Hi, I need you to design a compact six-axis robot arm for our small assembly cells. We run the cells ourselves in a couple of dozen plants, so every hour an arm stands still and every spare part comes out of our own pocket. The arm picks up 26 mm plastic plugs and pushes them into nests, so it comes with a force sensor and a two-finger air gripper. We need 800 a year, and I'd like to make them for under 9,000 dollars each, without the control cabinet.

It has to carry 8 kg, hand included, with the centre of that load up to 100 mm in front of the tool flange. Reach is 901 mm from the first axis to the wrist centre, because the cells are drawn for that. It should repeat within ±0.05 mm, do at least 250°/s on the three big axes and 400°/s on the wrist ones, and turn ±200° on the first axis. Complete with its hand it must stay under 60 kg. On the table, the base and its sockets get 230 mm across and 400 mm deep, with four M12 threads on a 160 mm square. The tool side is ISO 9409-1-31.5-4-M5. The cabinet has 200 V servo amplifiers and 24 V, and there is air at 5 bar.

The cells are dry and indoors. The hand needs four air lines and its signals, but nothing may hang outside the arm between the table and the forearm, because it snags. If the power fails no axis may drop, and after a month switched off the arm must still know where it stands. One of our fitters should be able to swap any motor without opening a greased gear, and find zero again with hand tools.

**Design reasoning**

## What 8 kg at full stretch asks of the joints

The worst static case is the arm stretched level. I estimate the links at 10.5 kg (upper arm), 4.5 (elbow), 5.5 (forearm) and 1.5 (wrist).

- J2: (10.5×0.20 + 4.5×0.40 + 5.5×0.67 + 1.5×0.82 + 8×0.98) × 9.81 = 163 N m.
- J3: (5.5×0.27 + 1.5×0.42 + 8×0.58) × 9.81 = 66 N m.
- J5, and J4 with the wrist bent: (8×0.18 + 1.5×0.04) × 9.81 = 15 N m.
- J1 is upright and only accelerates. At full stretch its inertia is about 16 kg m².

At 901 mm, one arcminute of backlash in J1 is 0.26 mm. The ±0.05 mm target therefore rules out ordinary planetary gears, and every axis gets a strain-wave reducer.

## Where the length and the motors go

| Choice | Taken | Alternative | Why it loses |
|---|---|---|---|
| J2 | 100 mm ahead of J1, two 400 mm links | Above J1, two 450 mm links | J2 must hold about 180 N m, over its 178 rating |
| J2 motor | Across the shoulder, with a belt | In line with J2 | The 136 mm motor outside the 89 mm cheek reaches 225 mm from the middle; the covers now end at 119 |
| J1 motor | Upright in a box behind the column | On the J1 axis | Closes the way for the harness |
| J6 motor | In the forearm, with a belt and mitre gears | In front of J5 | Pushes the load out some 60 mm: 8×9.81×0.24 = 19 N m, over J5's 17 |

Reach is 100 + 400 + √(400² + 30²) = 901 mm. The mitre gears sit before the J6 reducer, so their play is divided by 50 at the tool. Their price is that the J6 motor must turn along whenever J5 moves.

## Six drives

Motor speed is 6,000 rpm, or 36,000°/s. J1 and J4 take their output from the circular spline, which makes their ratios 81 and 51.

| Axis | Motor | Belt teeth | Ratio | Speed | Rated / peak, N m | Holds |
|---|---|---|---|---|---|---|
| J1 | 1,000 W | 28:42 | 81 | 296°/s, rated 294 | 153 / 395 | 0 |
| J2 | 750 W | 25:30 | 100 | 300°/s | 178 / 433 | 163 |
| J3 | 400 W | 20:25 | 80 | 360°/s | 82 / 178 | 66 |
| J4 | 100 W | 25:40 | 51 | 441°/s | 19 / 57 | 15 |
| J5 | 100 W | 24:24 | 80 | 450°/s | 17 / 37 | 15 |
| J6 | 100 W | 24:24 | 50 | 720°/s | 11 / 23 | 0, load centred |

J1's peak torque brings the stretched arm to speed in 5.1 rad/s × 16 / 395 = 0.21 s. The torque ratings are my estimates until the reducer supplier confirms them, and so is the 5,000 rpm at the input of J2's reducer.

Each reducer has its own crossed roller bearing. J2, J3 and J5 also run in a ball bearing on the idle side. At J2 the two bearings stand 117 mm apart, so J1's peak puts at most 395 / 0.117 = 3.4 kN on the idle one, a 50 × 72 × 12.

Sixteen M5 screws on a 100 mm circle, drawn to 7 kN, hold 16 × 7,000 × 0.15 × 0.05 = 840 N m by friction, against J2's peak of 433.

## Links that stay under 60 kg

The links are aluminium A356. I estimate the shoulder at 4.2 kg and the upper arm at 5.2 kg. In iron with the same walls these two alone add 9.4 × (7.2/2.7 − 1) = 16 kg, which takes the arm to 70 kg.

Sand casting suits 800 a year and the cost aim. The shoulder fits a block of 178 × 265 × 301 mm, so milling it from solid would start from 38 kg of metal. Die casting needs seven costly tools, and the links' closed rooms need sand cores anyway. Sand asks for draft (1.2° on most faces), cored openings and 2.5 mm of stock on machined faces.

I use the castings without heat treatment. Screws therefore go two diameters or more into them at the joints, and steel rings spread the load of the screw heads at J1, J4 and J5. I expect about 45 MPa in the shoulder's cheeks, against a yield of about 83 for sand-cast A356 as cast; that estimate is still to be strain-gauged, and the fatigue life worked out. If it falls short, the cheeks need thicker walls or a T6 treatment.

| Pieces | Material | Process |
|---|---|---|
| Base, shoulder, upper arm, elbow, extension, forearm, wrist | A356 | sand cast, milled, painted |
| 9 covers and hoods from 6 moulds | ABS | injection moulded |
| 12 pulleys | 6061-T6 | turned, teeth milled |
| J2 and J3 input flanges, wrist nose, hand adapters | 6061-T6 | turned, drilled |
| Shafts, trunnions, J5 flange, J6 cartridge, tool flange | C45 | turned; shafts ground |
| Motor plates, anchors, screw rings, closing plates | S235 | laser-cut |
| Cable sleeves, fingers | acetal | turned; fingers also milled |

To save cost, J4 to J6 share one motor, J1 and J2 share a motor plate, and each side cover fits both sides.

## Seventeen leads through a turning arm

An outside hose pack would snag, so the harness follows the axes. It rises through J1, passes J2 and J3 through hollow trunnions on the left, and goes through J4 to a panel on the forearm. On each axis it only twists.

Seventeen leads fill 296 mm² of the 31 mm bore in J1 (755 mm²), or 39%. Ten go on through the 22 mm bore of J4 and fill 41%. Three plates with grommets keep the twist away from the plugs. The belts of J2, J3 and J5 run under the right-hand covers, away from the harness.

## The hand

A six-axis force sensor and an air gripper are bought. Each acetal finger has a 120° vee that centres the 26 mm plug, and a slot that keys it to its jaw.

## Putting it together and mending it

1. J1's reducer, motor and belt go into the base, and the shoulder on top.
2. The upper arm takes its reducer on the bench and slides into the shoulder's fork. Shaft, flange and trunnion follow from the sides. The elbow goes on in the same way.
3. J4, extension, forearm and wrist follow, then the wrist motors and the harness.
4. Covers close the arm, and the hand goes on.

Every motor sits on a slotted plate outside the reducers' seals. Loosening the plate frees the belt, and the motor comes out. The brake leaves with it, so from J2 outward a prop must first carry the links; its size has to be worked out. At J4 the plate encircles the harness and stays in: the harness anchor comes off first, and the motor is unscrewed from its plate and drawn back with its pulley. J1's motor plugs are reached through the base's bottom, so for that motor the arm must first come off the table. One fitter can't lift 54 kg: that motor must be turned half round and the socket plate's leads made longer, so that the plate can be laid aside and the plugs reached from the rear. The room for a hand and for the slack has to be tried. A 5 mm pin sets J1 to J5 to zero, and a two-pin gauge, not in the model yet, is to set J6 with the hand off. All six motors have holding brakes and absolute encoders.

## Check against the brief

| Target | Verdict |
|---|---|
| Reach 901 mm | met |
| 8 kg, centre 100 mm out | to be tested; J2 holds 163 of 178 N m, on estimated masses |
| ±0.05 mm | to be tested |
| 250 and 400°/s | met: 294 and 441 at the slowest |
| J1 ±200° | met: ±240°, without stop blocks |
| Under 60 kg | met on the mass estimate: 54 kg, with workpiece and nest |
| 230 × 400 mm | met: 204 × 358, sockets included |
| M12 square, tool flange | met: four 13.5 mm holes on a 160 mm square; four M5 on a 31.5 mm circle, 20 mm recess |
| 200 V and 24 V supply | met, but the encoders also take 5 V, 0.6 A: the buyer must confirm that the cabinet has it, or a converter must be added |
| Four air lines at 5 bar, hand signals | met: four 4 mm tubes, 15 cores and the sensor's lead reach the forearm panel |
| Nothing outside up to the forearm | met; three leads run outside from there to the hand |
| No axis drops | to be tested; a brake on every motor |
| A month switched off | met on paper: 1.7 Ah / 0.2 mA = 8,500 h |
| Motor swap, zeroing | missed for J1's motor: until it is turned, the arm must come off the table; the rest to be tested, no greased gear is opened |
| 9,000 dollars | not costed; sand castings, shared motors, plates and covers serve it, but quotes must be gathered and summed before release |
| Pushing plugs into nests | open: the buyer must name the push, to be set against the friction of the 120 N grip |
| Little standstill, cheap spares | not shown: the life of reducers, belts and harness, and the price of made-to-order parts, must be worked out |

The first two points stay open until they are solved; the rest are trade-offs:

- Only J2 and J3 have stops of their own. For J1 the column has threads for stop blocks that the cell must supply, and that keep it within ±150°; without them J1 relies on the controller's limits, as J4, J5 and J6 do. An overrun could tear the 200 V leads in J1 and J4, so both need a trailing stop just past their range. Room for it must still be found, at J1 between column and hood, and in J4.
- At the drives' peak torque each J2 bumper takes up to 433 / 0.064 / 2 = 3.4 kN, and J3's 178 / 0.074 = 2.4 kN; their strength for that has yet to be calculated. A crash at full speed is unproved. If they break, the arm swings on, so they, their screws and the castings behind them must be sized for that crash with 8 kg on, and tested in it; whether larger ones fit beside the elbow is open.
- With the sensor adapter on, J5 is limited to ±125°.
- Motor shafts and wrist reducers are made to order, so the plants must stock spares.
- The belts of J1 and J4 encircle the harness, which must be drawn back to change them.
- The first castings need radiographs at their heavy places.

The model that follows still lacks these:

- Before release: the prop, the J6 gauge, end stops on J1 and J4, crash-proof bumpers, J1's turned motor, longer leads at the socket plate.

design.py (build123d, millimetres) builds the pieces and their assembly, and ends with product, the parts list, where each made piece names the folder of its shop programs. Its other words: bodies: what moves as one, the first standing still; joins: how the copies of a body hold; joints: a tree, each at 0 in the pose drawn; stops: copies that meet at the end of a range; couples: gears, screws, belts and cables; cables: drawn only; order: each copy with the way it comes from, and how far; show: about six seconds of the product at work; stands: false if it is held, hung or bolted down; mounted: what a wall, door or bench holds; part_of: the larger machine; carries: the load of its use; yearly: how many are made in a year; spec: the ratings, loads, sizes and flows of such a product; drives: what moves each axis; tools: tool points with their payload. Part 1 of 4:

FILE: design.py
"""Compact six-axis arm, 901 mm reach and 8 kg payload, with a force sensor and a two-finger air gripper.

Each link is drawn in a frame of its own: z along the link, x along its pitch axis, +y its back.
The belts of J2, J3 and J5 run under the right-hand covers; the harness and the belt of J6 under the left-hand ones.
"""
import functools
import math
from collections import defaultdict, namedtuple

from build123d import *


# ---------------------------------------------------------------- axes and pose
J2_HEIGHT, J2_AHEAD, UPPER_ARM, ELBOW_OFFSET, FOREARM, WRIST = 472, 100, 400, 30, 400, 80
POSE = {"J1": 2, "J2": 55, "J3": 95, "J4": 0, "J5": 30, "J6": 30}  # from the arm straight up, forward positive
# The bare arm's ranges; with the sensor adapter on, the controller keeps J5 within 125 degrees.
TRAVEL = {"J1": (-240, 240), "J2": (-65, 158), "J3": (-112, 151), "J4": (-200, 200), "J5": (-135, 135), "J6": (-360, 360)}

# ---------------------------------------------------------------- outer shapes
DRAFT, WALL, COVER_WALL, SEAM, STOCK = 1.2, 5.5, 2.5, 1, 2.5
SLOPE = math.tan(math.radians(DRAFT))
ROUND, BEVELLED = 0.55, 0.3  # how full a section's corners are
# A row: z, half width, front y, back y, the front corners across and deep, the back corners across and deep.
FOOT, FOOT_HIGH, FOOT_BOLTS, LUG, ARCH = 204, 19, 160, 52, 8
COLUMN_R, BASE_TOP, BASE_WALL, BOX_FLOOR = 88, 250, 9, 5
BOX_HALF, BOX_REAR, BOX_TOP = 63, 236, 210  # length and height of the rear box
BASE_HOOD = ((BOX_TOP, BOX_HALF, 94, BOX_REAR, 12, 12, 12, 12), (244, 47, 110, BOX_REAR - 20, 6, 6, 6, 6))

POT_BOTTOM, POT_RIM = BASE_TOP + SEAM - J2_HEIGHT, -105
POT_ROWS = ((POT_BOTTOM, 88, 12, 188, 86, 86, 86, 86), (-185, 85, 14, 186, 82, 82, 82, 82), (-145, 79, 18, 180, 72, 72, 74, 74), (POT_RIM, 73, 22, 172, 58, 58, 60, 60))
SHOULDER_GAP, SHOULDER_FACE, SHOULDER_HALF = 76, 89, 119
J2_R, J2_MOTOR_R, J2_DRUM_R, J2_DRUM_FLAT, SHOULDER_LEAN = 77, 67, 61, 53, 32
# The motor drum ties the cheeks together and flares into them. The hood fills a notch in it, through which a driver reaches the J1 screws.
NOTCH_HALF, NOTCH_CORNER, NOTCH_R, COLLAR_FLARE, HOOD_GAP = 58, 45, 5, 5, 0.3
SHOULDER_HOOD = ((POT_RIM, NOTCH_HALF - 2 * HOOD_GAP, 78, 172, 10, 10, 44, 32), (-65, 44, 86, 120, 6, 6, 24, 20))
J1_LUG = (32, 62, 98)  # the shoulder's front rib, which a J1 stop block meets: wide, high, how far from the axis
J1_STOP_ANGLES, J1_STOP_SPREAD, J1_STOP_Z = (120, 150, -120, -150), 7, 238  # pairs of M8 threads in the column for the cell's stop blocks
EYE_PAD, EYE_Z = 24, J2_R + 3  # on top of each cheek, for an M8 eye bolt

BARREL_HALF, ARM_GAP, ARM_FACE, ARM_HALF, ARM_WALL, ARM_GATE = 73, 71, 81, 107, 8, 12
J3_R, J3_MOTOR_R, J3_DRUM_R, J3_MOTOR_BACK, J3_DRUM_Z = 59, 55, 52, 18, 238
J3_SCOOP = (44, 48, 120)  # in the drum, for the rolled extension at the rear end of J3: distance from the drum's axis, direction, radius
ARM_ROWS = ((8, 69, -73, 73, 6, 6, 6, 6), (45, 71, -61, 75, 7, 7, 7, 7), (90, 71, -39, 75, 10, 10, 9, 9), (135, 71, -36, 73, 20, 13, 12, 12),
            (185, 70, -34, 71, 26, 20, 16, 16), (J3_DRUM_Z, 69, -32, 68, 14, 12, 12, 12))
OVERRUN = {"J2": 2, "J3": 1.5}  # degrees from each end of a range to its bumper
J2_BUMPER, J2_BUMPER_LEVERS = (28, 15), (64, 86)  # diameter, length
J3_BUMPER, J3_BUMPER_R, J3_LUG_D, J3_LUG_AT = (26, 7), 75, 22, 13  # inside the right cheek, met by a lug on the elbow

ELBOW_REAR, ELBOW_FRONT, ELBOW_HALF, ELBOW_TOP = -62, 95, 68, 56
ELBOW_ROWS = ((ELBOW_REAR, 59, -83, 48, 12, 14, 20, 24), (-30, 61, -92, ELBOW_TOP, 12, 14, 22, 26), (5, 62, -93, ELBOW_TOP, 12, 14, 24, 28),
              (45, 61, -82, ELBOW_TOP, 16, 18, 25, 30), (ELBOW_FRONT, 58, -57, ELBOW_TOP, 25, 30, 25, 30))
ELBOW_HOOD = (ELBOW_ROWS[0], (-84, 46, -66, -14, 6, 7, 12, 14))
LAMP_AT, LAMP_D = (-12, -18), 22
USER_HOLES = (*((x, z) for z in (12, 42) for x in (-21, -7, 7, 21)), (8, -18), (24, -18))
FRONT_USER_HOLE, FOREARM_USER_HOLES = (0, 82), ((27, 207), (-27, 207))

EXTENSION_REAR, EXTENSION_FRONT = ELBOW_FRONT + SEAM, 190
EXTENSION_ROWS = ((EXTENSION_REAR, 58, -56, 56, 25, 30, 25, 30), (160, 57, -53, 53, 23, 28, 23, 28), (EXTENSION_FRONT, 59, -55, 55, 23, 28, 23, 28))
FOREARM_FACE, FOREARM_FLANGE, FORK_GAP, J5_R = 41, EXTENSION_FRONT + 8, 27, 45
FOREARM_ROWS = ((EXTENSION_FRONT, 59, -55, 55, 23, 28, 23, 28), (230, 64, -55, 55, 28, 28, 28, 28), (280, 67, -54, 54, 30, 28, 30, 28),
                (335, 61, -48, 48, 23, 18, 23, 18), (375, 59, -J5_R, J5_R, 20, 12, 20, 12), (FOREARM, 59, -J5_R, J5_R, 20, 12, 20, 12))
PANEL_Z, PANEL_Y, PANEL = 243, 53, (64, 52)
WRIST_HALF, WRIST_R, WRIST_FACE, NOSE_D, NOSE_END = 25, 43, 46, 68, 73.5
CAST_GAP = 3.5  # between the nose and the forearm's raw cheeks

ADAPTER_D, ADAPTER_T, SENSOR_D, SENSOR_L, SENSOR_RIM = 88, 9, 68, 41, 4
MOUNT_D, MOUNT_T, GRIPPER_D, GRIPPER_L, JAW_OUT = 64, 9, 60, 52, 14
FINGER_D, FINGER_L, FINGER_X, PLUG_D, JAW_STROKE = 38, 56, 28, 26, 4
PLUG_L, NEST_FLOOR = 97, 30  # the nest's floor
SENSOR_Z = WRIST + ADAPTER_T
MOUNT_Z = SENSOR_Z + SENSOR_L
GRIPPER_Z = MOUNT_Z + MOUNT_T
FINGER_Z = GRIPPER_Z + GRIPPER_L + JAW_OUT

# ---------------------------------------------------------------- drives
PITCH = {3: 0.5, 4: 0.7, 5: 0.8, 6: 1, 8: 1.25, 10: 1.5, 12: 1.75, 16: 1.5}  # M16 is the lamp's fine thread
FINE = 0.75  # pitch of the M8 fittings
CLEAR = {3: 3.4, 4: 4.5, 5: 5.5, 6: 6.6, 8: 8.4, 10: 10.5, 12: 13.5}
HEAD = {3: 5.5, 4: 7, 5: 8.5, 6: 10, 8: 13, 10: 16, 12: 18}  # ISO 4762
WASHERS = {3: (3.2, 7, 0.5), 4: (4.3, 9, 0.8), 5: (5.3, 10, 1), 6: (6.4, 12, 1.6), 12: (13, 24, 2.5)}  # ISO 7089
FOOT_BOLT_L = 35
TABLE = FOOT_BOLT_L - FOOT_HIGH - WASHERS[12][2]  # the table's face, above the tips of the foot bolts that screw into it
BEARINGS = {"684": (4, 9, 4), "688": (8, 16, 5), "6900": (10, 22, 6), "6001": (12, 28, 8), "6002": (15, 32, 9), "6003": (17, 35, 10),
            "6805": (25, 37, 7), "6806": (30, 42, 7), "6809": (45, 58, 7), "6810": (50, 65, 7), "6910": (50, 72, 12)}  # ISO 15: bore, outside, width
LARGE_BORE = 25  # above it, bearings are ordered by their sizes
SLIP, PRESS = 0.04, 0.03  # off a shaft that slips in; on one that is pressed in
# Of each bearing only the ring that turns against its load is tight (k5 journal or N7 housing). The other slides (H7 housing or g6 journal).
K5, G6, H7, N7 = {4: 0.003, 8: 0.004, 10: 0.004, 12: 0.005, 15: 0.005, 17: 0.005, 25: 0.006, 30: 0.006, 45: 0.007}, 0.01, 0.008, 0.01
END_PLAY = 0.2  # at one bearing of each pair, for the tolerances of what lies between them

# Servo motors with the usual 40, 60 and 80 flanges. Their short shafts are made to order, with a shoulder, a keyway and a thread in the end.
Plug = namedtuple("Plug", "wide long name")
PLUGS = {"Motor plug": Plug(18, 12, "keyed crimp plug, 4 poles 250 V 23 A and 2 brake poles"), "Small motor plug": Plug(12, 8, "keyed crimp plug, 6 poles, 250 V 10 A"),
         "Encoder plug": Plug(9, 9, "round keyed plug, 5 poles and screen, 30 V 2 A"), "Lamp plug": Plug(6, 4, "keyed crimp plug, 2 poles, 30 V 2 A")}
Motor = namedtuple("Motor", "watts side corner pilot circle screw flange shaft plug stator brake encoder grams")
M1000 = Motor(1000, 80, 104, 70, 90, 6, 8, 19, "Motor plug", 88, 32, 24, (2150, 620, 680, 150))
M750 = Motor(750, 80, 104, 70, 90, 6, 8, 16, "Motor plug", 80, 32, 24, (1750, 500, 650, 150))
M400 = Motor(400, 60, 80, 50, 70, 5, 7, 14, "Small motor plug", 68, 30, 22, (950, 270, 380, 100))
M100 = Motor(100, 40, 54, 30, 46, 4, 6, 8, "Small motor plug", 44, 22, 16, (300, 80, 170, 50))

# Hat-type strain-wave reducers with a crossed roller bearing. z = 0 is the flexspline's face.
Hat = namedtuple("Hat", "size outside spline length ring outer_circle inner_circle screw cup mouth wave grams")
HAT32 = Hat(32, 142, 110, 44, 26, 132, 100, 5, 80, 53, 14, (1300, 1300))
HAT25 = Hat(25, 110, 85, 37, 25, 102, 77, 4, 62, 40, 11, (600, 560))
HAT20 = Hat(20, 90, 70, 34, 21, 84, 62, 3, 50, 37, 9, (370, 340))
RING_SCREWS, SPLINE_SCREWS = 12, 16
# Flat cup-type reducer of J5 and J6, made to order round a size 17 gear set. z = 0 is its input face.
CUP_D, CUP_CASE, CUP_L, CUP_BORE, CUP_HUB, CUP_CIRCLE, HUB_CIRCLE = 62, 18, 22, 43, 40, 55, 29
CUP_SEAL, CASE_O_RING, HUB_O_RING = (CUP_HUB, 47, 4), 46, 35

Belt = namedtuple("Belt", "pitch length width small large start")  # HTD; start: from the motor's face to the pulleys
BELTS = {"J1": Belt(5, 475, 20, 28, 42, 8), "J2": Belt(5, 415, 15, 25, 30, 9), "J3": Belt(5, 435, 12, 20, 25, 8),
         "J4": Belt(3, 201, 9, 25, 40, 5.5), "J5": Belt(3, 294, 6, 24, 24, 5), "J6": Belt(3, 399, 6, 24, 24, 5)}
Tooth = namedtuple("Tooth", "line groove deep tip back")  # pitch line over the tips, groove diameter and depth, tip radius, the belt's back
HTD = {5: Tooth(0.57, 3.1, 2.2, 0.5, 1.7), 3: Tooth(0.38, 1.9, 1.3, 0.25, 1.2)}
PULLEY_RIM = 1.2
# A pulley sits on a tight key, and a screw in the shaft's end clamps it to a shoulder through a washer in its recess. By the shaft's diameter:
ShaftEnd = namedtuple("ShaftEnd", "key screw washer")
SHAFT_ENDS = {19: ShaftEnd(6, (6, 12), (6.4, 25, 1.5)), 16: ShaftEnd(5, (5, 12), (5.3, 20, 1.5)), 14: ShaftEnd(5, (5, 12), (5.3, 20, 1.5)),
              12: ShaftEnd(4, (4, 10), (4.3, 16, 1.5)), 8: ShaftEnd(2, (3, 8), (3.2, 12, 1))}
END_GAP = 0.3  # the shaft stops short of the washer
WEB, WEB_SPOTS = 4, (40.5, 6)  # the J1 input pulley is screwed to the end of its hollow shaft: the web, its screws' circle and count
Pulley = namedtuple("Pulley", "belt teeth bore outer key", defaults=(0, 0))  # outer: its recess is on the plain side (1) or on the rim's (-1); key: its length
PULLEYS = {"J1 motor pulley": Pulley(BELTS["J1"], BELTS["J1"].small, M1000.shaft, 1, 16), "J1 input pulley": Pulley(BELTS["J1"], BELTS["J1"].large, 45),
           "J2 motor pulley": Pulley(BELTS["J2"], BELTS["J2"].small, M750.shaft, 1, 12), "J2 input pulley": Pulley(BELTS["J2"], BELTS["J2"].large, 14, -1, 12),
           "J3 motor pulley": Pulley(BELTS["J3"], BELTS["J3"].small, M400.shaft, 1, 10), "J3 input pulley": Pulley(BELTS["J3"], BELTS["J3"].large, 12, -1, 10),
           "J4 motor pulley": Pulley(BELTS["J4"], BELTS["J4"].small, M100.shaft, 1, 6), "J4 input pulley": Pulley(BELTS["J4"], BELTS["J4"].large, 29),
           "Wrist motor pulley": Pulley(BELTS["J5"], BELTS["J5"].small, M100.shaft, 1, 6), "Wrist pulley": Pulley(BELTS["J5"], BELTS["J5"].large, 8, -1, 6)}
FLAT = 0.5  # depth of the flats under the mitre gears' set screws

# J2 and J3 are built alike: reducer and input on the right, a hollow trunnion in a ball bearing on the left.
Fork = namedtuple("Fork", "hat gap cheek half far near seal seat key flange pulley support stub rim circle wall zero")  # wall: behind the motor plate
FORKS = {"J2": Fork(HAT32, SHOULDER_GAP - 1, SHOULDER_FACE, BARREL_HALF, "6001", "6003", (17, 30, 7), 15, (5, 12), 8, PULLEYS["J2 input pulley"], "6910", 56, 84, 70, 13, (0, 55)),
         "J3": Fork(HAT25, ARM_GAP - 1, ARM_FACE, ELBOW_HALF, "6900", "6002", (15, 26, 7), 13, (4, 8), 7, PULLEYS["J3 input pulley"], "6810", 56, 80, 68, 19, (48, 0))}
TRUNNION_RIM, TRUNNION_BORE, SPLINE_PILOT, WAVE_DOWN = 7, 42, 2, 5
# An axis stands at zero when a gauge pin of this size passes both its links: through reamed holes at J2, J3 and J5, along notches at J1 and J4.
ZERO_PIN = 5
# J1 and J4 are built alike: a hollow input shaft in two thin bearings, round a cable sleeve.
Roll = namedtuple("Roll", "hat face bearing seal bore pulley start sleeve way")
ROLLS = {"J1": Roll(HAT32, 209, "6809", (45, 55, 5), 36, PULLEYS["J1 input pulley"], 169, 34, 31), "J4": Roll(HAT20, 70, "6806", (30, 37, 4), 26, PULLEYS["J4 input pulley"], 43, 25, 22)}
DECK, FLOOR, COLLAR = 16, 14, 2.5  # the walls under a flexspline and over a circular spline; a sleeve's collar
Plate = namedtuple("Plate", "motor thick long left right clip screw slots tongue", defaults=(0,))  # a tongue reaches past the driven pulley, to a third screw
PLATES = {"Large motor plate": Plate(M750, 6, 84, -57, 57, 61, 6, ((12, 49), (-12, 49), (-12, -49), (12, -49))),
          "J3 motor plate": Plate(M400, 5, 64, -46, 46, 49, 4, ((12, 40), (-12, 40), (-12, -40), (12, -40))),
          "J4 motor plate": Plate(M100, 4, 44, -20, 33, 90, 4, ((14, 27), (-4, 27), (73, 26)), 60),
          "Wrist motor plate": Plate(M100, 4, 44, -41, 41, 50, 3, ((12, 35), (-12, 35), (-12, -35), (12, -35)))}
TENSION = 3  # travel of a motor plate in its slots
PLATE_SCREWS = {6: 20, 4: 16, 3: 12}  # their lengths by thread: two diameters or more go into the casting
PLUG_IN, PLUG_OUT = 3, 5
BOTTOM_D, BOTTOM_CIRCLE, BOTTOM_HOLE, BOTTOM_Z, SHEET = 146, 134, 122, 10, 2
REAR_PLATE, REAR_T, REAR_OPENING, REAR_Z = (112, 176), 4, (86, 158), 116
REAR_SCREWS = tuple((x, z) for x in (-50, 50) for z in (-78, 0, 78))
POWER_AT, SIGNAL_AT, USER_AT, EARTH_AT = (16, -50), (-26, -3), (22, -3), (36, 16)
# Flange receptacles: MIL-DTL-5015 32-7 and MIL-DTL-26482 18-32; their plugs' coupling rings, 56.4 and 35.3 across, pass 17 apart. pins: diameter and count of each ring.
Socket = namedtuple("Socket", "at shell flange spacing screw pins")
POWER_SOCKET = Socket(POWER_AT, 48, 57.2, 44.45, 4, ((0, 1), (14, 6), (26, 12), (37, 16)))
SIGNAL_SOCKET = Socket(SIGNAL_AT, 28.6, 33.3, 27, 3, ((0, 1), (7, 5), (14, 10), (20, 16)))
SOCKET_BACK, D_SUB_HOLE, D_SUB_SCREWS = 5, (19.5, 11), 25  # IEC 60807-3, shell size E
REAR_UNIONS = tuple((-34, y) for y in (-38, -49, -60, -71))
BOARD, BOARD_T, BOARD_AT, BOARD_HOLES, STANDOFF = (80, 52), 1.6, 50, (35, 21), 10
CELL_AT, CELL_PEGS, CELL_PINS = (-19, 14), (10.4, 27.4), (0, 37.8)
ENCODER_HEADERS, CONTROLLER_HEADER, HEADER_HIGH = tuple((13 * (k - 2.5), -10) for k in range(6)), (0, -20), 6
PANEL_SCREWS, PANEL_WINDOW, PANEL_T, GASKET = (24, 18), (44, 27), 4, 1.5
PANEL_UNIONS, PANEL_SOCKET, PANEL_USER = tuple((x, 7) for x in (-16.5, -5.5, 5.5, 16.5)), (15.5, -7), (-7.5, -7)
CLAMP_AT, CLAMP_SCREWS, CLAMP_WAY = 72, 22, (32, 17.5)
ANCHOR_SPOTS, ELBOW_ANCHOR_SPOTS = ((33, 27), (-33, 27)), ((13, 22), (-13, 22))
LOOP_WIDE, SPACERS = 54, {"Spacer": (4, 120), "Elbow spacer": (4, 60), "Forearm spacer": (3, 15)}  # the hanging loop under J1; thread and length of each anchor's spacers
GROMMETS = {"Grommet": (29, 36), "Small grommet": (22, 28)}  # bore, hole
MITRE_MODULE, MITRE_TEETH, MITRE_FACE, MITRE_BACK = 1, 20, 4.5, 20


def centres(b):
    """The centre distance at which a belt is taut."""
    free = b.length - b.pitch * (b.small + b.large) / 2
    return (free + math.sqrt(free**2 - 2 * (b.pitch * (b.large - b.small) / math.pi) ** 2)) / 4


def polar(r, angle):
    return r * math.cos(math.radians(angle)), r * math.sin(math.radians(angle))


def circle(d, count, start=0):
    return tuple(polar(d / 2, start + 360 * k / count) for k in range(count))


def corners(x, y):
    return (x, y), (-x, y), (-x, -y), (x, -y)


def level(z, way=1, y=0):
    """A face across the link at z that looks along it (1) or back (-1)."""
    return Plane((0, y, z), (way, 0, 0), (0, 0, way))


def side(x, y=0, z=0, way=None, along=(0, 1, 0)):
    """A face square to the pitch axis at x, which looks outward unless told otherwise."""
    return Plane((x, y, z), along, (way or math.copysign(1, x), 0, 0))


def radial(angle, r, z):
    """A face that looks outward from the link's axis."""
    return Plane((0, 0, z), (0, 0, 1), (*polar(1, angle), 0)).offset(r)


def back(y, z=0):
    """A face that looks along +y; its own x is the link's -x, its y the link's z."""
    return Plane((0, y, z), (-1, 0, 0), (0, 1, 0))


J1_MOTOR_Y, J1_LEDGE = centres(BELTS["J1"]), ROLLS["J1"].start - BELTS["J1"].start
J2_MOTOR = polar(centres(BELTS["J2"]), SHOULDER_LEAN - 90)
J3_MOTOR = (J3_MOTOR_BACK, UPPER_ARM - math.sqrt(centres(BELTS["J3"]) ** 2 - J3_MOTOR_BACK**2))
J4_MOTOR_Y, J4_MOTOR_Z = -centres(BELTS["J4"]), ROLLS["J4"].start - BELTS["J4"].start
J5_MOTOR_Z, J6_MOTOR_Z = FOREARM - centres(BELTS["J5"]), FOREARM - centres(BELTS["J6"])
TO_J2, TO_J3 = (0, -J2_MOTOR[0], -J2_MOTOR[1]), (0, -J3_MOTOR[0], UPPER_ARM - J3_MOTOR[1])
# Each motor's face, in the link that carries it: z along its shaft, x toward the driven pulley.
MOTOR_FACES = {"J1": Plane((0, J1_MOTOR_Y, J1_LEDGE), (0, -1, 0), (0, 0, 1)), "J2": side(SHOULDER_FACE, *J2_MOTOR, along=TO_J2),
               "J3": side(ARM_FACE, *J3_MOTOR, along=TO_J3), "J4": Plane((0, J4_MOTOR_Y, J4_MOTOR_Z), (0, 1, 0), (0, 0, 1)),
               "J5": side(FOREARM_FACE, 0, J5_MOTOR_Z, along=(0, 0, 1)), "J6": side(-FOREARM_FACE, 0, J6_MOTOR_Z, along=(0, 0, 1))}
SHOULDER_IDLE, ARM_IDLE = side(-SHOULDER_FACE, *J2_MOTOR, along=TO_J2), side(-ARM_FACE, *J3_MOTOR, along=TO_J3)

# Cover screws: x, y on the cover's face, and the direction in which the screw's notch opens.
SHOULDER_COVER_SCREWS = ((*polar(J2_MOTOR_R - 7, 180), 180), (52, 64, 94), (52, -64, -94), *((centres(BELTS["J2"]) + polar(J2_R - 7, a)[0], polar(J2_R - 7, a)[1], a) for a in (55, -55)))
ARM_COVER_SCREWS = (*((*polar(J3_MOTOR_R - 7, a), a) for a in (155, -155)), (138, 51, 90), (138, -51, -90), (centres(BELTS["J3"]) + J3_R - 6, 0, 0))
FOREARM_COVER_SCREWS = ((45, 208, 0), (-45, 208, 180), (39, 330, 0), (-39, 330, 180), (39, FOREARM, 0), (-39, FOREARM, 180))
BASE_HOOD_SCREWS = ((54, 103, -45), (-54, 103, -135), (54, BOX_REAR - 9, 45), (-54, BOX_REAR - 9, 135))
SHOULDER_HOOD_SCREWS = ((44, 153, 50), (-44, 153, 130), (0, 165, 90))
ELBOW_HOOD_SCREWS = ((52, 10, 0), (-52, 10, 180), (52, -55, 0), (-52, -55, 180))


def j2_bumper(way, lever):
    """y, z on the upper arm of the bumper that meets the rear (-1) or front (1) edge of the shoulder's cheek."""
    edge = SHOULDER_LEAN - 90 - way * math.degrees(math.acos((J2_R - J2_MOTOR_R) / centres(BELTS["J2"])))
    square = edge - TRAVEL["J2"][way > 0] - way * OVERRUN["J2"]
    return tuple(a + b for a, b in zip(polar(J2_R + 0.3 + J2_BUMPER[0] / 2, square), polar(lever, square + 90 * way)))


def j3_bumper(way):
    """y, z on the upper arm of the bumper that the elbow's lug meets at the rear (-1) or front (1) end of J3."""
    apart = 2 * math.degrees(math.asin((J3_BUMPER[0] + J3_LUG_D) / 4 / J3_BUMPER_R))
    y, z = polar(J3_BUMPER_R, 90 - J3_LUG_AT + TRAVEL["J3"][way > 0] + way * (OVERRUN["J3"] + apart))
    return y, UPPER_ARM + z


J2_BUMPER_FACES = [side(s * BARREL_HALF, *j2_bumper(way, lever)) for s in (-1, 1) for way, lever in zip((-1, 1), J2_BUMPER_LEVERS)]
J3_BUMPER_FACES = [side(ARM_FACE, *j3_bumper(way)) for way in (-1, 1)]


# ================================================================ flowing bodies
def section(row, full, slope):
    """The outline of one row: flat sides, eased corners, and a front and back that fall away from x = 0 by the draft."""
    z, w, y0, y1, ax, ay, bx, by = row
    edges = []
    for s in (1, -1):
        ends = []
        for y, cx, cy, way in ((y0, ax, ay, -1), (y1, bx, by, 1)):
            ridge, tip = Vector(0, y, z), Vector(s * w, y - way * slope * w, z)
            a, b = ridge + (tip - ridge) * (1 - cx / w), Vector(s * w, y - way * cy, z)
            edges += [Edge.make_line(ridge, a), Edge.make_bezier(a, a + (tip - a) * full, b + (tip - b) * full, b)]
            ends.append(b)
        edges.append(Edge.make_line(*ends))
    return Wire([edges[k] for k in (0, 1, 4, 3, 2, 7, 8, 9, 6, 5)])


def inset(row, wall, z=None):
    at, w, y0, y1, *eased = row
    return (at if z is None else z, w - wall, y0 + wall, y1 - wall, *(max(c - wall * (1 if c > 40 else 0.6), 3) for c in eased))


def row_at(rows, z):
    """The row at z, on curves that pass through the given rows without overshooting, and run on straight beyond them."""
    z_in = min(max(z, rows[0][0]), rows[-1][0])
    rates = [[(v - u) / (b[0] - a[0]) for u, v in zip(a, b)] for a, b in zip(rows, rows[1:])]
    slopes = [rates[0], *([2 * p * q / (p + q) if p * q > 0 else 0 for p, q in zip(a, b)] for a, b in zip(rates, rates[1:])), rates[-1]]
    k = max(i for i in range(len(rows) - 1) if rows[i][0] <= z_in)
    h = rows[k + 1][0] - rows[k][0]
    t = (z_in - rows[k][0]) / h
    row = [(1 + 2 * t) * (1 - t) ** 2 * a + t * (1 - t) ** 2 * h * p + t * t * (3 - 2 * t) * b + t * t * (t - 1) * h * q
           for a, b, p, q in zip(rows[k], rows[k + 1], slopes[k], slopes[k + 1])]
    return tuple(v + rate * (z - z_in) for v, rate in zip(row, slopes[-(z > z_in)]))


def flow(rows, wall=0, start=None, end=None, full=BEVELLED, steps=12):
    """A smooth body through the rows, or with a wall the room inside it."""
    start, end = rows[0][0] if start is None else start, rows[-1][0] if end is None else end
    return Solid.make_loft([section(inset(row_at(rows, start + (end - start) * k / steps), wall), full, SLOPE) for k in range(steps + 1)])


def dome(rim, crown, wall=0, full=ROUND):
    """A hood that rounds over from its rim to a flat crown, or with a wall the room inside it."""
    rim, top = inset(rim, wall), crown[0] - math.copysign(wall, crown[0] - rim[0])
    first, last = math.radians(8), math.radians(82)
    rows = []
    start = first - math.radians(3) * bool(wall)
    for k in range(8):
        t = start + (last - start) * k / 7
        up, out = (math.sin(t) - math.sin(first)) / (math.sin(last) - math.sin(first)), (math.cos(t) - math.cos(last)) / (math.cos(first) - math.cos(last))
        rows.append((rim[0] + (top - rim[0]) * up, *(c + (r - c) * out for r, c in zip(rim[1:], crown[1:]))))
    return Solid.make_loft([section(row, full, SLOPE) for row in rows])


def turned(profile, on=Plane.XY):
    """A body of revolution about a plane's normal, through points (diameter, z)."""
    with BuildPart() as body:
        with BuildSketch(Plane.XZ):
            with BuildLine():
                Polyline([(d / 2, z) for d, z in profile], close=True)
            make_face()
        revolve(axis=Axis.Z)
    return body.part.moved(on.location)


def rod(on, d, start, end, draft=0):
    """A cylinder along a plane's normal, which narrows toward its end by the draft."""
    return turned([(0, start), (d, start), (d - 2 * abs(end - start) * math.tan(math.radians(draft)), end), (0, end)], on)


def block(x0, x1, y0, y1, z0, z1):
    return Solid.make_box(abs(x1 - x0), abs(y1 - y0), abs(z1 - z0), Plane((min(x0, x1), min(y0, y1), min(z0, z1))))


def drum(r, half, y=0, z=0, edge=1.5):
    """A barrel along x, drafted from its middle."""
    end = 2 * (r - half * SLOPE)
    return turned([(0, -half), (end - 2 * edge, -half), (end, edge - half), (2 * r, 0), (end, half - edge), (end - 2 * edge, half), (0, half)], side(0, y, z))


def lobe(on, length, r0, r1, high, draft, edge=0):
    """A cheek or side cover: two rounds, at the plane's origin and at length along its x, joined by tangents."""
    lean = math.degrees(math.acos((r0 - r1) / length))
    (x0, y0), (x1, y1) = polar(r0, lean), polar(r1, lean)
    with BuildPart() as body:
        with BuildSketch():
            with BuildLine():
                ThreePointArc((x0, y0), (-r0, 0), (x0, -y0))
                Line((x0, -y0), (length + x1, -y1))
                ThreePointArc((length + x1, -y1), (length + r1, 0), (length + x1, y1))
                Line((length + x1, y1), (x0, y0))
            make_face()
        extrude(amount=high, taper=draft)
        if edge:
            fillet(body.edges().group_by(Axis.Z)[-1], edge)
    return body.part.moved(on.location)


def pad(on, long, wide, r, high, draft=DRAFT):
    """A drafted pad with round corners that stands on a plane."""
    with BuildPart() as body:
        with BuildSketch():
            RectangleRounded(long, wide, r)
        extrude(amount=high, taper=draft)
    return body.part.moved(on.location)


# ================================================================ the skin; stock lengthens it where a face is machined
@functools.cache
def base_skin(stock=0):
    with BuildPart() as body:
        add(pad(level(ARCH), FOOT, FOOT, 12, FOOT_HIGH - ARCH, 2 * DRAFT))
        for x, y in corners((FOOT - LUG) / 2, (FOOT - LUG) / 2):
            add(pad(Plane((x, y, ARCH), (1, 0, 0), (0, 0, -1)), LUG, LUG, 12, ARCH + stock, 2 * DRAFT))
        root = 2 * (COLUMN_R + (BASE_TOP - FOOT_HIGH - 4) * SLOPE)
        add(turned([(0, FOOT_HIGH - 2), (root + 10, FOOT_HIGH - 2), (root + 3, FOOT_HIGH + 1), (root, FOOT_HIGH + 4), (2 * (COLUMN_R - stock * SLOPE), BASE_TOP + stock), (0, BASE_TOP + stock)]))
        spread = (BOX_TOP - ARCH) * SLOPE
        long = BOX_REAR + 1.5 + spread
        add(pad(level(ARCH, y=long / 2), 2 * (BOX_HALF + spread), long, 10, BOX_TOP - ARCH))
    return body.part


def shoulder_drum(wall=0):
    """Round the J2 motor, flattened toward the upper arm; with a wall, the room inside its hood."""
    d, flare = 2 * (J2_DRUM_R - wall), SHOULDER_GAP - 2 * COLLAR_FLARE
    half = [(d, flare), (d + 2 * COLLAR_FLARE, SHOULDER_GAP), (d + 2 * COLLAR_FLARE, SHOULDER_GAP + 4), (0, SHOULDER_GAP + 4)]
    return turned([*((d, -x) for d, x in half[::-1]), *half], side(0, *J2_MOTOR)) - MOTOR_FACES["J2"] * block(J2_DRUM_FLAT - wall, 100, -100, 100, -200, 0)


def notch_outline(inside, draft=0):
    return pad(level(POT_RIM, y=J2_AHEAD + NOTCH_HALF), 2 * (NOTCH_HALF - inside), 2 * (2 * NOTCH_HALF - inside), NOTCH_CORNER - inside, 60, draft)


def shoulder_notch(stock=0):
    with BuildPart() as notch:
        add(notch_outline(stock))
        fillet(notch.edges().group_by(Axis.Z)[0], NOTCH_R)
    return notch.part.moved(Pos(0, 0, stock))


def shoulder_rib():
    """Stands out furthest at the pot's foot, and runs out under the motor drum."""
    wide, high, reach = J1_LUG
    rows = ((POT_BOTTOM + 1, wide / 2, J2_AHEAD - reach), (POT_BOTTOM + 16, wide / 2, J2_AHEAD - reach), (POT_BOTTOM + high, wide / 3, 19))
    return Solid.make_loft([section((z, half, front, 30, 7, 5, 1, 1), ROUND, 2 * SLOPE) for z, half, front in rows], True)


@functools.cache
def shoulder_skin(stock=0):
    with BuildPart() as body:
        add(flow(POT_ROWS, start=POT_BOTTOM - 2 * stock, end=POT_RIM + NOTCH_R + 1, full=ROUND))
        add([shoulder_drum(), shoulder_rib()])
        add(shoulder_notch(stock), mode=Mode.SUBTRACT)
        add(rod(side(SHOULDER_GAP), HAT32.spline + 6, 3, -1 - stock, 5))
        thick = SHOULDER_FACE - SHOULDER_GAP + stock
        for s, face in ((1, MOTOR_FACES["J2"]), (-1, SHOULDER_IDLE)):
            add(lobe(face.offset(SHOULDER_GAP - SHOULDER_FACE), centres(BELTS["J2"]), J2_MOTOR_R + 0.3, J2_R + 0.3, thick, 1.5))
            add(pad(side(s * SHOULDER_GAP, 0, EYE_Z + STOCK - 10), EYE_PAD, 20, 2, thick, 1.5))
    return body.part


def arm_drum(wall, half):
    distance, angle, r = J3_SCOOP
    y, z = polar(distance + r, angle)
    scoop = rod(Plane((0, J3_MOTOR_BACK + y, J3_DRUM_Z + z), (1, 0, 0), (0, *polar(1, angle + 90))), 2 * (r + wall), -J3_DRUM_R, J3_DRUM_R)
    return drum(J3_DRUM_R - wall, half, J3_MOTOR_BACK, J3_DRUM_Z, 0.5) - scoop


@functools.cache
def upper_arm_skin(stock=0):
    with BuildPart() as body:
        add(flow(ARM_ROWS))
        add(drum(J2_R + 1, BARREL_HALF, edge=1))
        add(arm_drum(0, ARM_GAP + 4))
        for face in (MOTOR_FACES["J3"], ARM_IDLE):
            add(lobe(face.offset(ARM_GAP - ARM_FACE), centres(BELTS["J3"]), J3_MOTOR_R + 0.3, J3_R + 0.3, ARM_FACE - ARM_GAP + stock, 1.5))
        add(rod(side(ARM_GAP, 0, UPPER_ARM), HAT25.spline + 6, 3, -1 - stock, 5))
        add([rod(face, J2_BUMPER[0] + 1, -24, 0, 4) for face in J2_BUMPER_FACES])
    return body.part


@functools.cache
def elbow_skin(stock=0):
    with BuildPart() as body:
        add(flow(ELBOW_ROWS, start=ELBOW_REAR - 2 * stock, end=ELBOW_FRONT + 2 * stock))
        add(drum(J3_R + 1, ELBOW_HALF, -ELBOW_OFFSET, edge=1))
        toward = polar(1, 90 - J3_LUG_AT)
        lug = Plane(side(ELBOW_HALF - 12, -ELBOW_OFFSET, along=(0, *toward)).location * Pos(J3_BUMPER_R - 2, 0))
        add([pad(lug, J3_LUG_D + 4.5, J3_LUG_D + 0.5, J3_LUG_D / 2, 13), pad(Plane(lug.location * Pos(-10, 0)), 14, J3_LUG_D - 4, 1, 11)])
    return body.part


@functools.cache
def forearm_skin(wall=0, start=None):
    """Forearm and both its covers as one body, round about J5."""
    trunk = flow(FOREARM_ROWS, wall, start, steps=16)
    end = Face(section(inset(FOREARM_ROWS[-1], wall), BEVELLED, SLOPE)) & block(-80, 80, 0, 80, 0, 500)
    with BuildPart() as body:
        add(trunk)
        revolve(end.faces(), Axis((0, 0, FOREARM), (1, 0, 0)), 180)
    return body.part


@functools.cache
def fork_room():
    """What the wrist and its nose sweep between the forearm's cheeks."""
    r, relief = NOSE_D / 2 + CAST_GAP, WRIST_FACE - CAST_GAP
    with BuildPart() as room:
        with BuildSketch(side(-FORK_GAP, 0, FOREARM, 1)):
            Polygon((70, -30), (70, 70), (-70, 70), (-70, -30), align=None)
            Circle(WRIST_FACE + 13)
        extrude(amount=2 * FORK_GAP)
        with BuildSketch(side(0.5 - r, 0, FOREARM, 1)):
            Polygon((0, 0), (80, -80), (80, 80), (-80, 80), (-80, -80), align=None)
            Circle(relief, mode=Mode.SUBTRACT)
        extrude(amount=2 * r - 1)
        for s in (1, -1):
            add(turned([(0, relief - 0.2), (2 * r, relief - 0.2), (2 * r, 125), (0, 125)], Plane((0, 0, FOREARM), (0, 1, s), (0, s, -1))))
    return room.part


@functools.cache
def wrist_skin():
    """With the stock on its front face."""
    with BuildPart() as body:
        with BuildSketch(Plane.YZ):
            with BuildLine():
                y, z = polar(WRIST_R, 12)
                ThreePointArc((y, z), (0, -WRIST_R), (-y, z))
                tip = y - (WRIST_FACE + STOCK - z) * z / y
                Polyline((-y, z), (-tip, WRIST_FACE + STOCK), (tip, WRIST_FACE + STOCK), (y, z))
            make_face()
        extrude(amount=WRIST_HALF, taper=DRAFT)
        fillet(body.edges().group_by(Axis.X)[-1].sort_by(Axis.Z)[:3], 2)
        mirror(about=Plane.YZ)
    return body.part


# ================================================================ machined features
# kind: drill, ream, tap (blind), tap through, tap fine (through), sink (flat-bottomed or plain bore) or seat (H7 or N7, with a lead-in).
Bore = namedtuple("Bore", "kind face d depth spots", defaults=(((0, 0),),))
LEAD_IN = 0.5


def tap_drill(d):
    return round(d - PITCH[d], 2)


def pilot_hole(kind, d, depth):
    """Diameter and depth of what is drilled ahead of a reamer or a tap."""
    return (round(d - 0.2, 2), depth + 1) if kind == "ream" else (tap_drill(d), depth + 2 * PITCH[d])


@functools.cache
def hole_shape(kind, d, depth):
    if kind in ("tap", "ream"):
        core, deep = pilot_hole(kind, d, depth)
        return turned([(0, 0), (d, 0), (d, -depth), (core, -depth), (core, -deep), (0, -deep - core / 2 * math.tan(math.radians(20)))])
    mouth = [(d + 2 * LEAD_IN, 0), (d, -LEAD_IN)] if kind == "seat" else [(d, 0)]
    return turned([(0, 0), *mouth, (d, -depth), (0, -depth)])


def cut(holes):
    """Takes the holes out of the piece that is being built."""
    add([hole_shape(h.kind, h.d, h.depth).moved(h.face.location * Pos(spot[0], spot[1])) for h in holes for spot in h.spots], mode=Mode.SUBTRACT)


def ring_spots(hat):
    return circle(hat.outer_circle, RING_SCREWS, 180 / RING_SCREWS)


def spline_spots(hat):
    return circle(hat.inner_circle, SPLINE_SCREWS, 180 / SPLINE_SCREWS)


def ring_screw(hat):
    """The length of the screws through a reducer's outer ring: two and a half diameters or more go into the casting."""
    return 5 * math.ceil((hat.ring + 2.5 * hat.screw) / 5)


def plate_thread(p):
    """The depth of the blind threads under a motor plate."""
    return math.ceil(PLATE_SCREWS[p.screw] - WASHERS[p.screw][2] - p.thick + 1.5 * PITCH[p.screw])


def reducer_pocket(hat, face, depth):
    floor = face.offset(-depth)
    return [Bore("seat", face, hat.outside, depth), Bore("tap", floor, hat.screw, ring_screw(hat) - hat.ring + 5 * PITCH[hat.screw], ring_spots(hat))]


def roll_input_holes(r, mouth):
    """A stepped bore: the bearing lies between its own shoulder and the flexspline, the seal below it."""
    _, outside, wide = BEARINGS[r.bearing]
    deep = wide + r.seal[2] + 1
    return [*reducer_pocket(r.hat, level(mouth), mouth - r.face), Bore("seat", level(r.face), outside + H7, wide), Bore("seat", level(r.face - wide), r.seal[1], deep - wide),
            Bore("sink", level(r.face - deep), r.seal[0] + 3, DECK + 1 - deep)]


def o_ring_seat(face, d, depth):
    """A seat for a spigot, with a counterbore at its mouth for a 1.5 O-ring."""
    return Bore("sink", face, d + 4, 1.2), Bore("seat", face.offset(-1.2), d, depth - 1.2)


def sleeve_spots(r):
    return circle(r.sleeve + 11, 3)


def roll_output_holes(r, mouth, y=0, z=0):
    _, outside, wide = BEARINGS[r.bearing]
    top = r.face + r.hat.length + z
    under = level(top, -1, y)
    return [Bore("seat", level(mouth, -1, y), r.hat.spline, top - mouth), Bore("seat", under, outside + H7, wide + END_PLAY), Bore("sink", under.offset(-wide), outside - 5, 2),
            Bore("seat", under.offset(-wide - 2), r.sleeve + 2, FLOOR - wide + 2), Bore("drill", under, CLEAR[r.hat.screw], FLOOR + STOCK, spline_spots(r.hat)),
            Bore("sink", level(top + FLOOR + STOCK, 1, y), r.hat.spline + 2, STOCK), Bore("tap", level(top + FLOOR, 1, y), 3, 4.5, sleeve_spots(r))]


def barrel_holes(f, y=0):
    floor = side(f.gap - f.hat.length, y)
    (_, far, far_wide), (_, idle, idle_wide) = BEARINGS[f.far], BEARINGS[f.support]
    return [*reducer_pocket(f.hat, side(f.half, y), f.half - f.gap + f.hat.length), Bore("seat", floor, far + H7, far_wide), Bore("sink", floor.offset(-far_wide), far - 5, 1),
            Bore("seat", side(-f.half, y), idle - N7, idle_wide), Bore("sink", side(idle_wide - f.half, y), idle - 6, 7),
            Bore("ream", side(-f.half, y + f.zero[0], f.zero[1]), ZERO_PIN, 4)]


def fork_holes(f, z, drive, idle, plate, covers):
    right, left, thick = side(f.cheek, 0, z), side(-f.cheek, 0, z), f.cheek - f.gap
    return [*o_ring_seat(right, f.hat.cup + 4, thick + STOCK + 0.5), Bore("drill", right, CLEAR[f.hat.screw], thick + STOCK, spline_spots(f.hat)),
            Bore("seat", left, f.stub, thick), Bore("tap through", left, f.hat.screw, thick - 1, circle(f.circle, 6, 30)), Bore("ream", side(-f.cheek, f.zero[0], z + f.zero[1]), ZERO_PIN, thick),
            Bore("tap", drive, plate.screw, plate_thread(plate), plate.slots), Bore("tap", drive, 4, 7, covers), Bore("tap", idle, 4, 7, covers),
            Bore("tap", idle, 3, 7, ((CLAMP_AT, CLAMP_SCREWS), (CLAMP_AT, -CLAMP_SCREWS)))]


def motor_window(face, motor, deep, out):
    """The cored opening through which a motor and its plugs pass."""
    with BuildPart() as room:
        with BuildSketch(face.offset(-deep)) as outline:
            with Locations((-2, 0)):
                Rectangle(motor.side + 10, motor.side + 6)
            fillet(outline.vertices(), motor.side / 6)
            Circle(motor.corner / 2 + TENSION / 2 + 1, mode=Mode.INTERSECT)
        extrude(amount=deep + out)
    return room.part


def hood_bosses(face, spots, deep=13):
    return [pad(Plane(face.location * Pos(x, y, -deep) * Rot(0, 0, a) * Pos(6, 0)), 24, 12, 5.9, deep + 40, 0) for x, y, a in spots]


# ================================================================ castings; each room runs out into its core prints
PRINT = 22


@functools.cache
def base_room():
    r = ROLLS["J1"]
    under, wide = r.face - DECK, 2 * (COLUMN_R - BASE_WALL)
    with BuildPart() as room:
        add(turned([(0, -PRINT), (BOTTOM_HOLE - 4, -PRINT), (BOTTOM_HOLE, ARCH), (BOTTOM_HOLE, FOOT_HIGH), (wide + 2, FOOT_HIGH), (wide + 9, FOOT_HIGH + 4), (wide + 2, under - 5), (wide - 8, under),
                    (r.seal[0] - 2, under), (r.seal[0] - 2, r.face + STOCK), (r.hat.outside - 2 * STOCK, r.face + STOCK), (r.hat.outside - 2 * STOCK, BASE_TOP),
                    (r.hat.outside - 2 * STOCK - 4, BASE_TOP + PRINT), (0, BASE_TOP + PRINT)]))
        floor, rear, half = ARCH + BOX_FLOOR, BOX_REAR - 8, BOX_HALF - 4.5
        add(pad(level(floor, y=(rear + 72) / 2), 2 * (half + 3), rear - 72, 6, 12, 0))
        add(pad(level(FOOT_HIGH + 5, y=(rear + 30) / 2), 2 * (half + 3), rear - 30, 6, J1_LEDGE - 12 - FOOT_HIGH - 5, 0))
        add(pad(level(J1_LEDGE - 13, y=(rear + 30) / 2), 2 * half, rear - 30, 6, under - J1_LEDGE + 13, 0))
        add(pad(level(under - 1, y=(rear + 100) / 2), 2 * half, rear - 100, 6, BOX_TOP + 1 - under, 0))
        add(pad(level(BOX_TOP, y=(rear + 100) / 2), 2 * half, rear - 100, 6, PRINT, 3))
        add(pad(back(rear - 8, REAR_Z), *REAR_OPENING, 8, 8 + PRINT, 0))
        for s in (1, -1):
            add(block(s * (M1000.side / 2 + 2), s * 70, J1_MOTOR_Y - 24, J1_MOTOR_Y + 24, J1_LEDGE - 12, J1_LEDGE + STOCK), mode=Mode.SUBTRACT)
        add(hood_bosses(level(BOX_TOP), BASE_HOOD_SCREWS), mode=Mode.SUBTRACT)
    return room.part


FOOT_SPOTS = corners(FOOT_BOLTS / 2, FOOT_BOLTS / 2)
ANCHOR_FACE = level(ROLLS["J1"].face - DECK + 2, -1, -LOOP_WIDE)
J1_STOP_FACES = [radial(a + s * J1_STOP_SPREAD - 90, COLUMN_R + 0.4, J1_STOP_Z) for a in J1_STOP_ANGLES for s in (1, -1)]
LEDGE_CUT = (M1000.side / 2, BOX_HALF - 5, 34)  # from x, to x, half length
BASE_HOLES = [*roll_input_holes(ROLLS["J1"], BASE_TOP), Bore("tap", level(BOX_TOP), 4, 7, BASE_HOOD_SCREWS),
              Bore("tap through", MOTOR_FACES["J1"], 6, 12, PLATES["Large motor plate"].slots),
              Bore("drill", level(0, -1), CLEAR[12], FOOT_HIGH, FOOT_SPOTS),
              Bore("ream", level(0, -1), 6, FOOT_HIGH + 1, ((92, -60), (-92, -60))),  # locating holes
              Bore("sink", level(ARCH, -1), BOTTOM_D + 2, BOTTOM_Z - ARCH), Bore("tap through", level(BOTTOM_Z, -1), 4, FOOT_HIGH - BOTTOM_Z, circle(BOTTOM_CIRCLE, 4, 45)),
              Bore("sink", ANCHOR_FACE.offset(2), 10, 2, ANCHOR_SPOTS), Bore("tap", ANCHOR_FACE, 4, 9.5, ANCHOR_SPOTS),
              Bore("sink", level(BASE_TOP, 1, COLUMN_R), ZERO_PIN, 5), *(Bore("tap", face, 8, 11) for face in J1_STOP_FACES),
              Bore("tap through", back(BOX_REAR, REAR_Z), 4, 8, REAR_SCREWS)]


def make_base():
    with BuildPart() as base:
        add(base_skin())
        add(block(-100, 100, BOX_REAR, 300, 0, 300), mode=Mode.SUBTRACT)
        add(base_room(), mode=Mode.SUBTRACT)
        for s in (1, -1):
            add(block(s * LEDGE_CUT[0], s * LEDGE_CUT[1], J1_MOTOR_Y - LEDGE_CUT[2], J1_MOTOR_Y + LEDGE_CUT[2], J1_LEDGE, J1_LEDGE + 5), mode=Mode.SUBTRACT)
        cut(BASE_HOLES)
    return base.part


def fork_cores(f, z, faces, motor):
    """The cored bores and motor windows of both cheeks."""
    return [rod(side(f.cheek, 0, z), f.hat.cup + 4 - 2 * STOCK, -18, PRINT, 2), rod(side(-f.cheek, 0, z), f.stub - 2 * STOCK, -18, PRINT, 2),
            *(motor_window(face, motor, f.wall, STOCK) for face in faces)]


@functools.cache
def shoulder_room():
    floor = ROLLS["J1"].face + HAT32.length + FLOOR + STOCK - J2_HEIGHT
    with BuildPart() as room:
        add(flow(POT_ROWS, BASE_WALL, floor, POT_RIM + 10, ROUND))
        add([rod(side(s * (NOTCH_HALF + 1), *J2_MOTOR), 2 * J2_DRUM_R, 0, 30) for s in (1, -1)], mode=Mode.SUBTRACT)
        add(motor_window(MOTOR_FACES["J2"], M750, 2 * SHOULDER_FACE, 0))
        add(hood_bosses(level(POT_RIM), SHOULDER_HOOD_SCREWS), mode=Mode.SUBTRACT)
        add(fork_cores(FORKS["J2"], 0, (MOTOR_FACES["J2"], SHOULDER_IDLE), M750))
        add(rod(level(POT_BOTTOM, -1, J2_AHEAD), ROLLS["J1"].sleeve - 3, -25, PRINT))
    return room.part


SHOULDER_HOLES = [*roll_output_holes(ROLLS["J1"], POT_BOTTOM, J2_AHEAD, -J2_HEIGHT), Bore("tap", level(POT_RIM), 4, 7, SHOULDER_HOOD_SCREWS),
                  *fork_holes(FORKS["J2"], 0, MOTOR_FACES["J2"], SHOULDER_IDLE, PLATES["Large motor plate"], SHOULDER_COVER_SCREWS),
                  Bore("sink", level(POT_BOTTOM, -1, J2_AHEAD + COLUMN_R), ZERO_PIN, 4), Bore("tap", level(EYE_Z), 8, 15, circle(SHOULDER_GAP + SHOULDER_FACE, 2))]


def make_shoulder():
    with BuildPart() as shoulder:
        add(shoulder_skin())
        add([shoulder_room(), block(-100, 100, -50, 50, EYE_Z, 100)], mode=Mode.SUBTRACT)
        cut(SHOULDER_HOLES)
    return shoulder.part


def barrel_pocket(f, y=0):
    """The reducer's pocket as the pattern leaves it."""
    return rod(side(f.half, y), f.hat.outside - 2 * STOCK + 1, 1, f.gap - f.hat.length + STOCK - f.half, 1.5)

def barrel_walls(f, deck, y=0):
    """What stands into a link's room round its pitch axis: the reducer's deck and the idle bearing's boss."""
    _, idle, wide = BEARINGS[f.support]
    return [rod(side(0, y), f.hat.outside + 10, f.gap - f.hat.length - deck, 100), rod(side(-f.half, y), idle + 20, 5, -wide - 4, 8)]


def idle_core(f, y=0):
    return rod(side(-f.half, y), BEARINGS[f.support][1] - 6 - 2 * STOCK, -22, PRINT, 2)


@functools.cache
def upper_arm_room():
    with BuildPart() as room:
        add(flow(ARM_ROWS, ARM_WALL, 20, J3_DRUM_Z - 2))
        add(drum(J2_R + 1.5 - ARM_WALL, BARREL_HALF - 9, edge=4))
        add(arm_drum(5, ARM_GAP - 8))
        add(barrel_walls(FORKS["J2"], DECK), mode=Mode.SUBTRACT)
        add([rod(face, J2_BUMPER[0], 0, -25, 8) for face in J2_BUMPER_FACES], mode=Mode.SUBTRACT)
        add([idle_core(FORKS["J2"]), *fork_cores(FORKS["J3"], UPPER_ARM, (MOTOR_FACES["J3"], ARM_IDLE), M400)])
    return room.part


UPPER_ARM_HOLES = [*barrel_holes(FORKS["J2"]), *(Bore("tap", face, 10, 17.5) for face in J2_BUMPER_FACES), *(Bore("drill", face, CLEAR[8], ARM_FACE - ARM_GAP) for face in J3_BUMPER_FACES),
                   *fork_holes(FORKS["J3"], UPPER_ARM, MOTOR_FACES["J3"], ARM_IDLE, PLATES["J3 motor plate"], ARM_COVER_SCREWS)]


def make_upper_arm():
    with BuildPart() as arm:
        add(upper_arm_skin())
        add(pad(level(-J2_R, -1), ARM_GATE, ARM_GATE, 0.5, 1, 0))  # the gate's stub, milled flush
        add([upper_arm_room(), barrel_pocket(FORKS["J2"])], mode=Mode.SUBTRACT)
        cut(UPPER_ARM_HOLES)
    return arm.part


J4_POSTS = tuple((y, J4_MOTOR_Y + x) for x, y in PLATES["J4 motor plate"].slots)
J4_POST_FACE = level(J4_MOTOR_Z + PLATES["J4 motor plate"].thick, -1)
# In the underside, to lay the J4 belt over the motor's pulley and feel its tension
BELT_WINDOW = Bore("drill", Plane((0, row_at(ELBOW_ROWS, 45)[2] - 0.3, 45), (1, 0, 0), (0, *polar(1, 160))), 22, 7)


@functools.cache
def elbow_room():
    r = ROLLS["J4"]
    with BuildPart() as room:
        add(flow(ELBOW_ROWS, WALL, ELBOW_REAR - PRINT - 5, r.face - FLOOR))
        add(barrel_walls(FORKS["J3"], 11, -ELBOW_OFFSET), mode=Mode.SUBTRACT)
        add(pad(back(ELBOW_TOP - 10, 17), 58, 96, 6, 9, -20), mode=Mode.SUBTRACT)  # keeps the user's holes blind
        add(hood_bosses(level(ELBOW_REAR, -1), ELBOW_HOOD_SCREWS), mode=Mode.SUBTRACT)
        add([rod(Plane(J4_POST_FACE.location * Pos(*at)), 14, -20, 1.5, 3) for at in J4_POSTS], mode=Mode.SUBTRACT)
        add(idle_core(FORKS["J3"], -ELBOW_OFFSET))
        pocket = r.hat.outside - 2 * STOCK
        add(turned([(0, r.start), (r.seal[0] - 2, r.start), (r.seal[0] - 2, r.face + STOCK), (pocket, r.face + STOCK), (pocket, ELBOW_FRONT + PRINT), (0, ELBOW_FRONT + PRINT + 3)]))
    return room.part


LAMP_SINK = 1.5
ELBOW_HOLES = [*barrel_holes(FORKS["J3"], -ELBOW_OFFSET), *roll_input_holes(ROLLS["J4"], ELBOW_FRONT), Bore("tap", level(ELBOW_REAR, -1), 4, 7, ELBOW_HOOD_SCREWS),
               Bore("sink", J4_POST_FACE.offset(2), 14, 2, J4_POSTS), Bore("tap", J4_POST_FACE, 4, plate_thread(PLATES["J4 motor plate"]), J4_POSTS),
               BELT_WINDOW, Bore("sink", level(ELBOW_FRONT, 1, ELBOW_ROWS[-1][2]), ZERO_PIN, 2),
               Bore("tap", back(ELBOW_TOP), 4, 6, tuple((-x, z) for x, z in USER_HOLES)), Bore("tap", back(ELBOW_TOP), 4, 6, (FRONT_USER_HOLE,)),
               Bore("sink", back(ELBOW_TOP + 0.5), LAMP_D + 2, LAMP_SINK + 0.5, ((-LAMP_AT[0], LAMP_AT[1]),)), Bore("tap through", back(ELBOW_TOP), 16, 11, ((-LAMP_AT[0], LAMP_AT[1]),))]


def make_elbow():
    with BuildPart() as elbow:
        add(elbow_skin())
        add([elbow_room(), barrel_pocket(FORKS["J3"], -ELBOW_OFFSET)], mode=Mode.SUBTRACT)
        cut(ELBOW_HOLES)
    return elbow.part


SPIGOT_D, SPIGOT_L, JOINT_FLANGE, JOINT_SCREWS, JOINT_DOWEL = 80, 4, 11, corners(48.5, 20), (0, -47)  # extension to forearm


@functools.cache
def extension_room():
    r = ROLLS["J4"]
    with BuildPart() as room:
        add(flow(EXTENSION_ROWS, WALL, r.face + r.hat.length + FLOOR + STOCK, EXTENSION_FRONT - JOINT_FLANGE, steps=6))
        mouth, way = SPIGOT_D - 2 * STOCK, r.sleeve - 3
        add(turned([(0, EXTENSION_REAR - PRINT - 1), (way, EXTENSION_REAR - PRINT), (way, 150), (mouth, 150), (mouth, EXTENSION_FRONT + PRINT), (0, EXTENSION_FRONT + PRINT + 3)]))
    return room.part


EXTENSION_HOLES = [*roll_output_holes(ROLLS["J4"], EXTENSION_REAR), Bore("seat", level(EXTENSION_FRONT), SPIGOT_D, 12),
                   Bore("tap through", level(EXTENSION_FRONT), 5, JOINT_FLANGE, JOINT_SCREWS), Bore("ream", level(EXTENSION_FRONT), 4, 6, (JOINT_DOWEL,)),
                   Bore("sink", level(EXTENSION_REAR, -1, ELBOW_ROWS[-1][2]), ZERO_PIN, 4)]


def make_extension():
    with BuildPart() as extension:
        add(flow(EXTENSION_ROWS))
        add(extension_room(), mode=Mode.SUBTRACT)
        cut(EXTENSION_HOLES)
    return extension.part


# Side, y, z, across, along, deep. At each motor's tail the window leaves room for a finger at its plugs.
FOREARM_WINDOWS = ((1, 0, J5_MOTOR_Z, 46, 46, 80), (-1, -10, J5_MOTOR_Z, 66, 46, 17), (-1, 0, J6_MOTOR_Z, 46, 46, 80), (1, 0, J6_MOTOR_Z - 6, 64, 58, 17))
FOREARM_MOUTH, FOREARM_ANCHOR_SPOTS = SPIGOT_D - 18, circle(SPIGOT_D - 9, 2, 90)
FOREARM_ANCHOR_FACE, J5_ZERO = level(EXTENSION_FRONT - SPIGOT_L, -1), 35


@functools.cache
def forearm_room():
    with BuildPart() as room:
        add(pad(level(FOREARM_FLANGE), 2 * FOREARM_FACE - 16, 94, 6, 132, 0.6))
        add([rod(Plane(back(44).location * Pos(*at)), 11, 0, 5) for at in FOREARM_USER_HOLES], mode=Mode.SUBTRACT)
        for s in (1, -1):
            add(rod(Plane((0, 0, FOREARM), (0, 1, s), (0, s, -1)), NOSE_D + 2 * (CAST_GAP + WALL), 30, 140), mode=Mode.SUBTRACT)
        add(turned([(0, EXTENSION_FRONT - PRINT - 8), (FOREARM_MOUTH, EXTENSION_FRONT - PRINT - 5), (FOREARM_MOUTH, FOREARM_FLANGE + 1), (0, FOREARM_FLANGE + 1)]))
        add([pad(side(s * (FOREARM_FACE + STOCK), y, z, -s), wide, long, 5, deep, 0) for s, y, z, wide, long, deep in FOREARM_WINDOWS])
    return room.part


J5_FLANGE_D, J5_FLANGE_CIRCLE, STUB_D, STUB_RIM, STUB_CIRCLE, WRIST_RIM = 79, 71, 38, 57, 48, 4
J5_RIGHT, J5_LEFT = (side(s * FOREARM_FACE, 0, FOREARM, along=(0, 0, 1)) for s in (1, -1))
FOREARM_HOLES = [Bore("seat", J5_RIGHT, CUP_D, 15), Bore("tap", J5_RIGHT, 3, 7, circle(J5_FLANGE_CIRCLE, 6)),
                 Bore("seat", J5_LEFT, STUB_D, 15), Bore("tap", J5_LEFT, 3, 7, circle(STUB_CIRCLE, 4, 45)),
                 *(Bore("tap through", MOTOR_FACES[j], 3, 9.5, PLATES["Wrist motor plate"].slots) for j in ("J5", "J6")),
                 *(Bore("tap", side(s * FOREARM_FACE), 3, 6.5, [(y, s * z) for y, z, _ in FOREARM_COVER_SCREWS]) for s in (1, -1)),
                 Bore("drill", level(EXTENSION_FRONT, -1), CLEAR[5], 8, JOINT_SCREWS), Bore("ream", level(EXTENSION_FRONT, -1), 4, 6, (JOINT_DOWEL,)),
                 Bore("tap through", back(PANEL_Y, PANEL_Z), 3, 7, corners(*PANEL_SCREWS)), Bore("tap", FOREARM_ANCHOR_FACE, 3, 7, FOREARM_ANCHOR_SPOTS),
                 Bore("ream", side(-FOREARM_FACE, 0, FOREARM - J5_ZERO), ZERO_PIN, FOREARM_FACE - FORK_GAP + 1),
                 Bore("tap", back(55), 4, 7, FOREARM_USER_HOLES)]
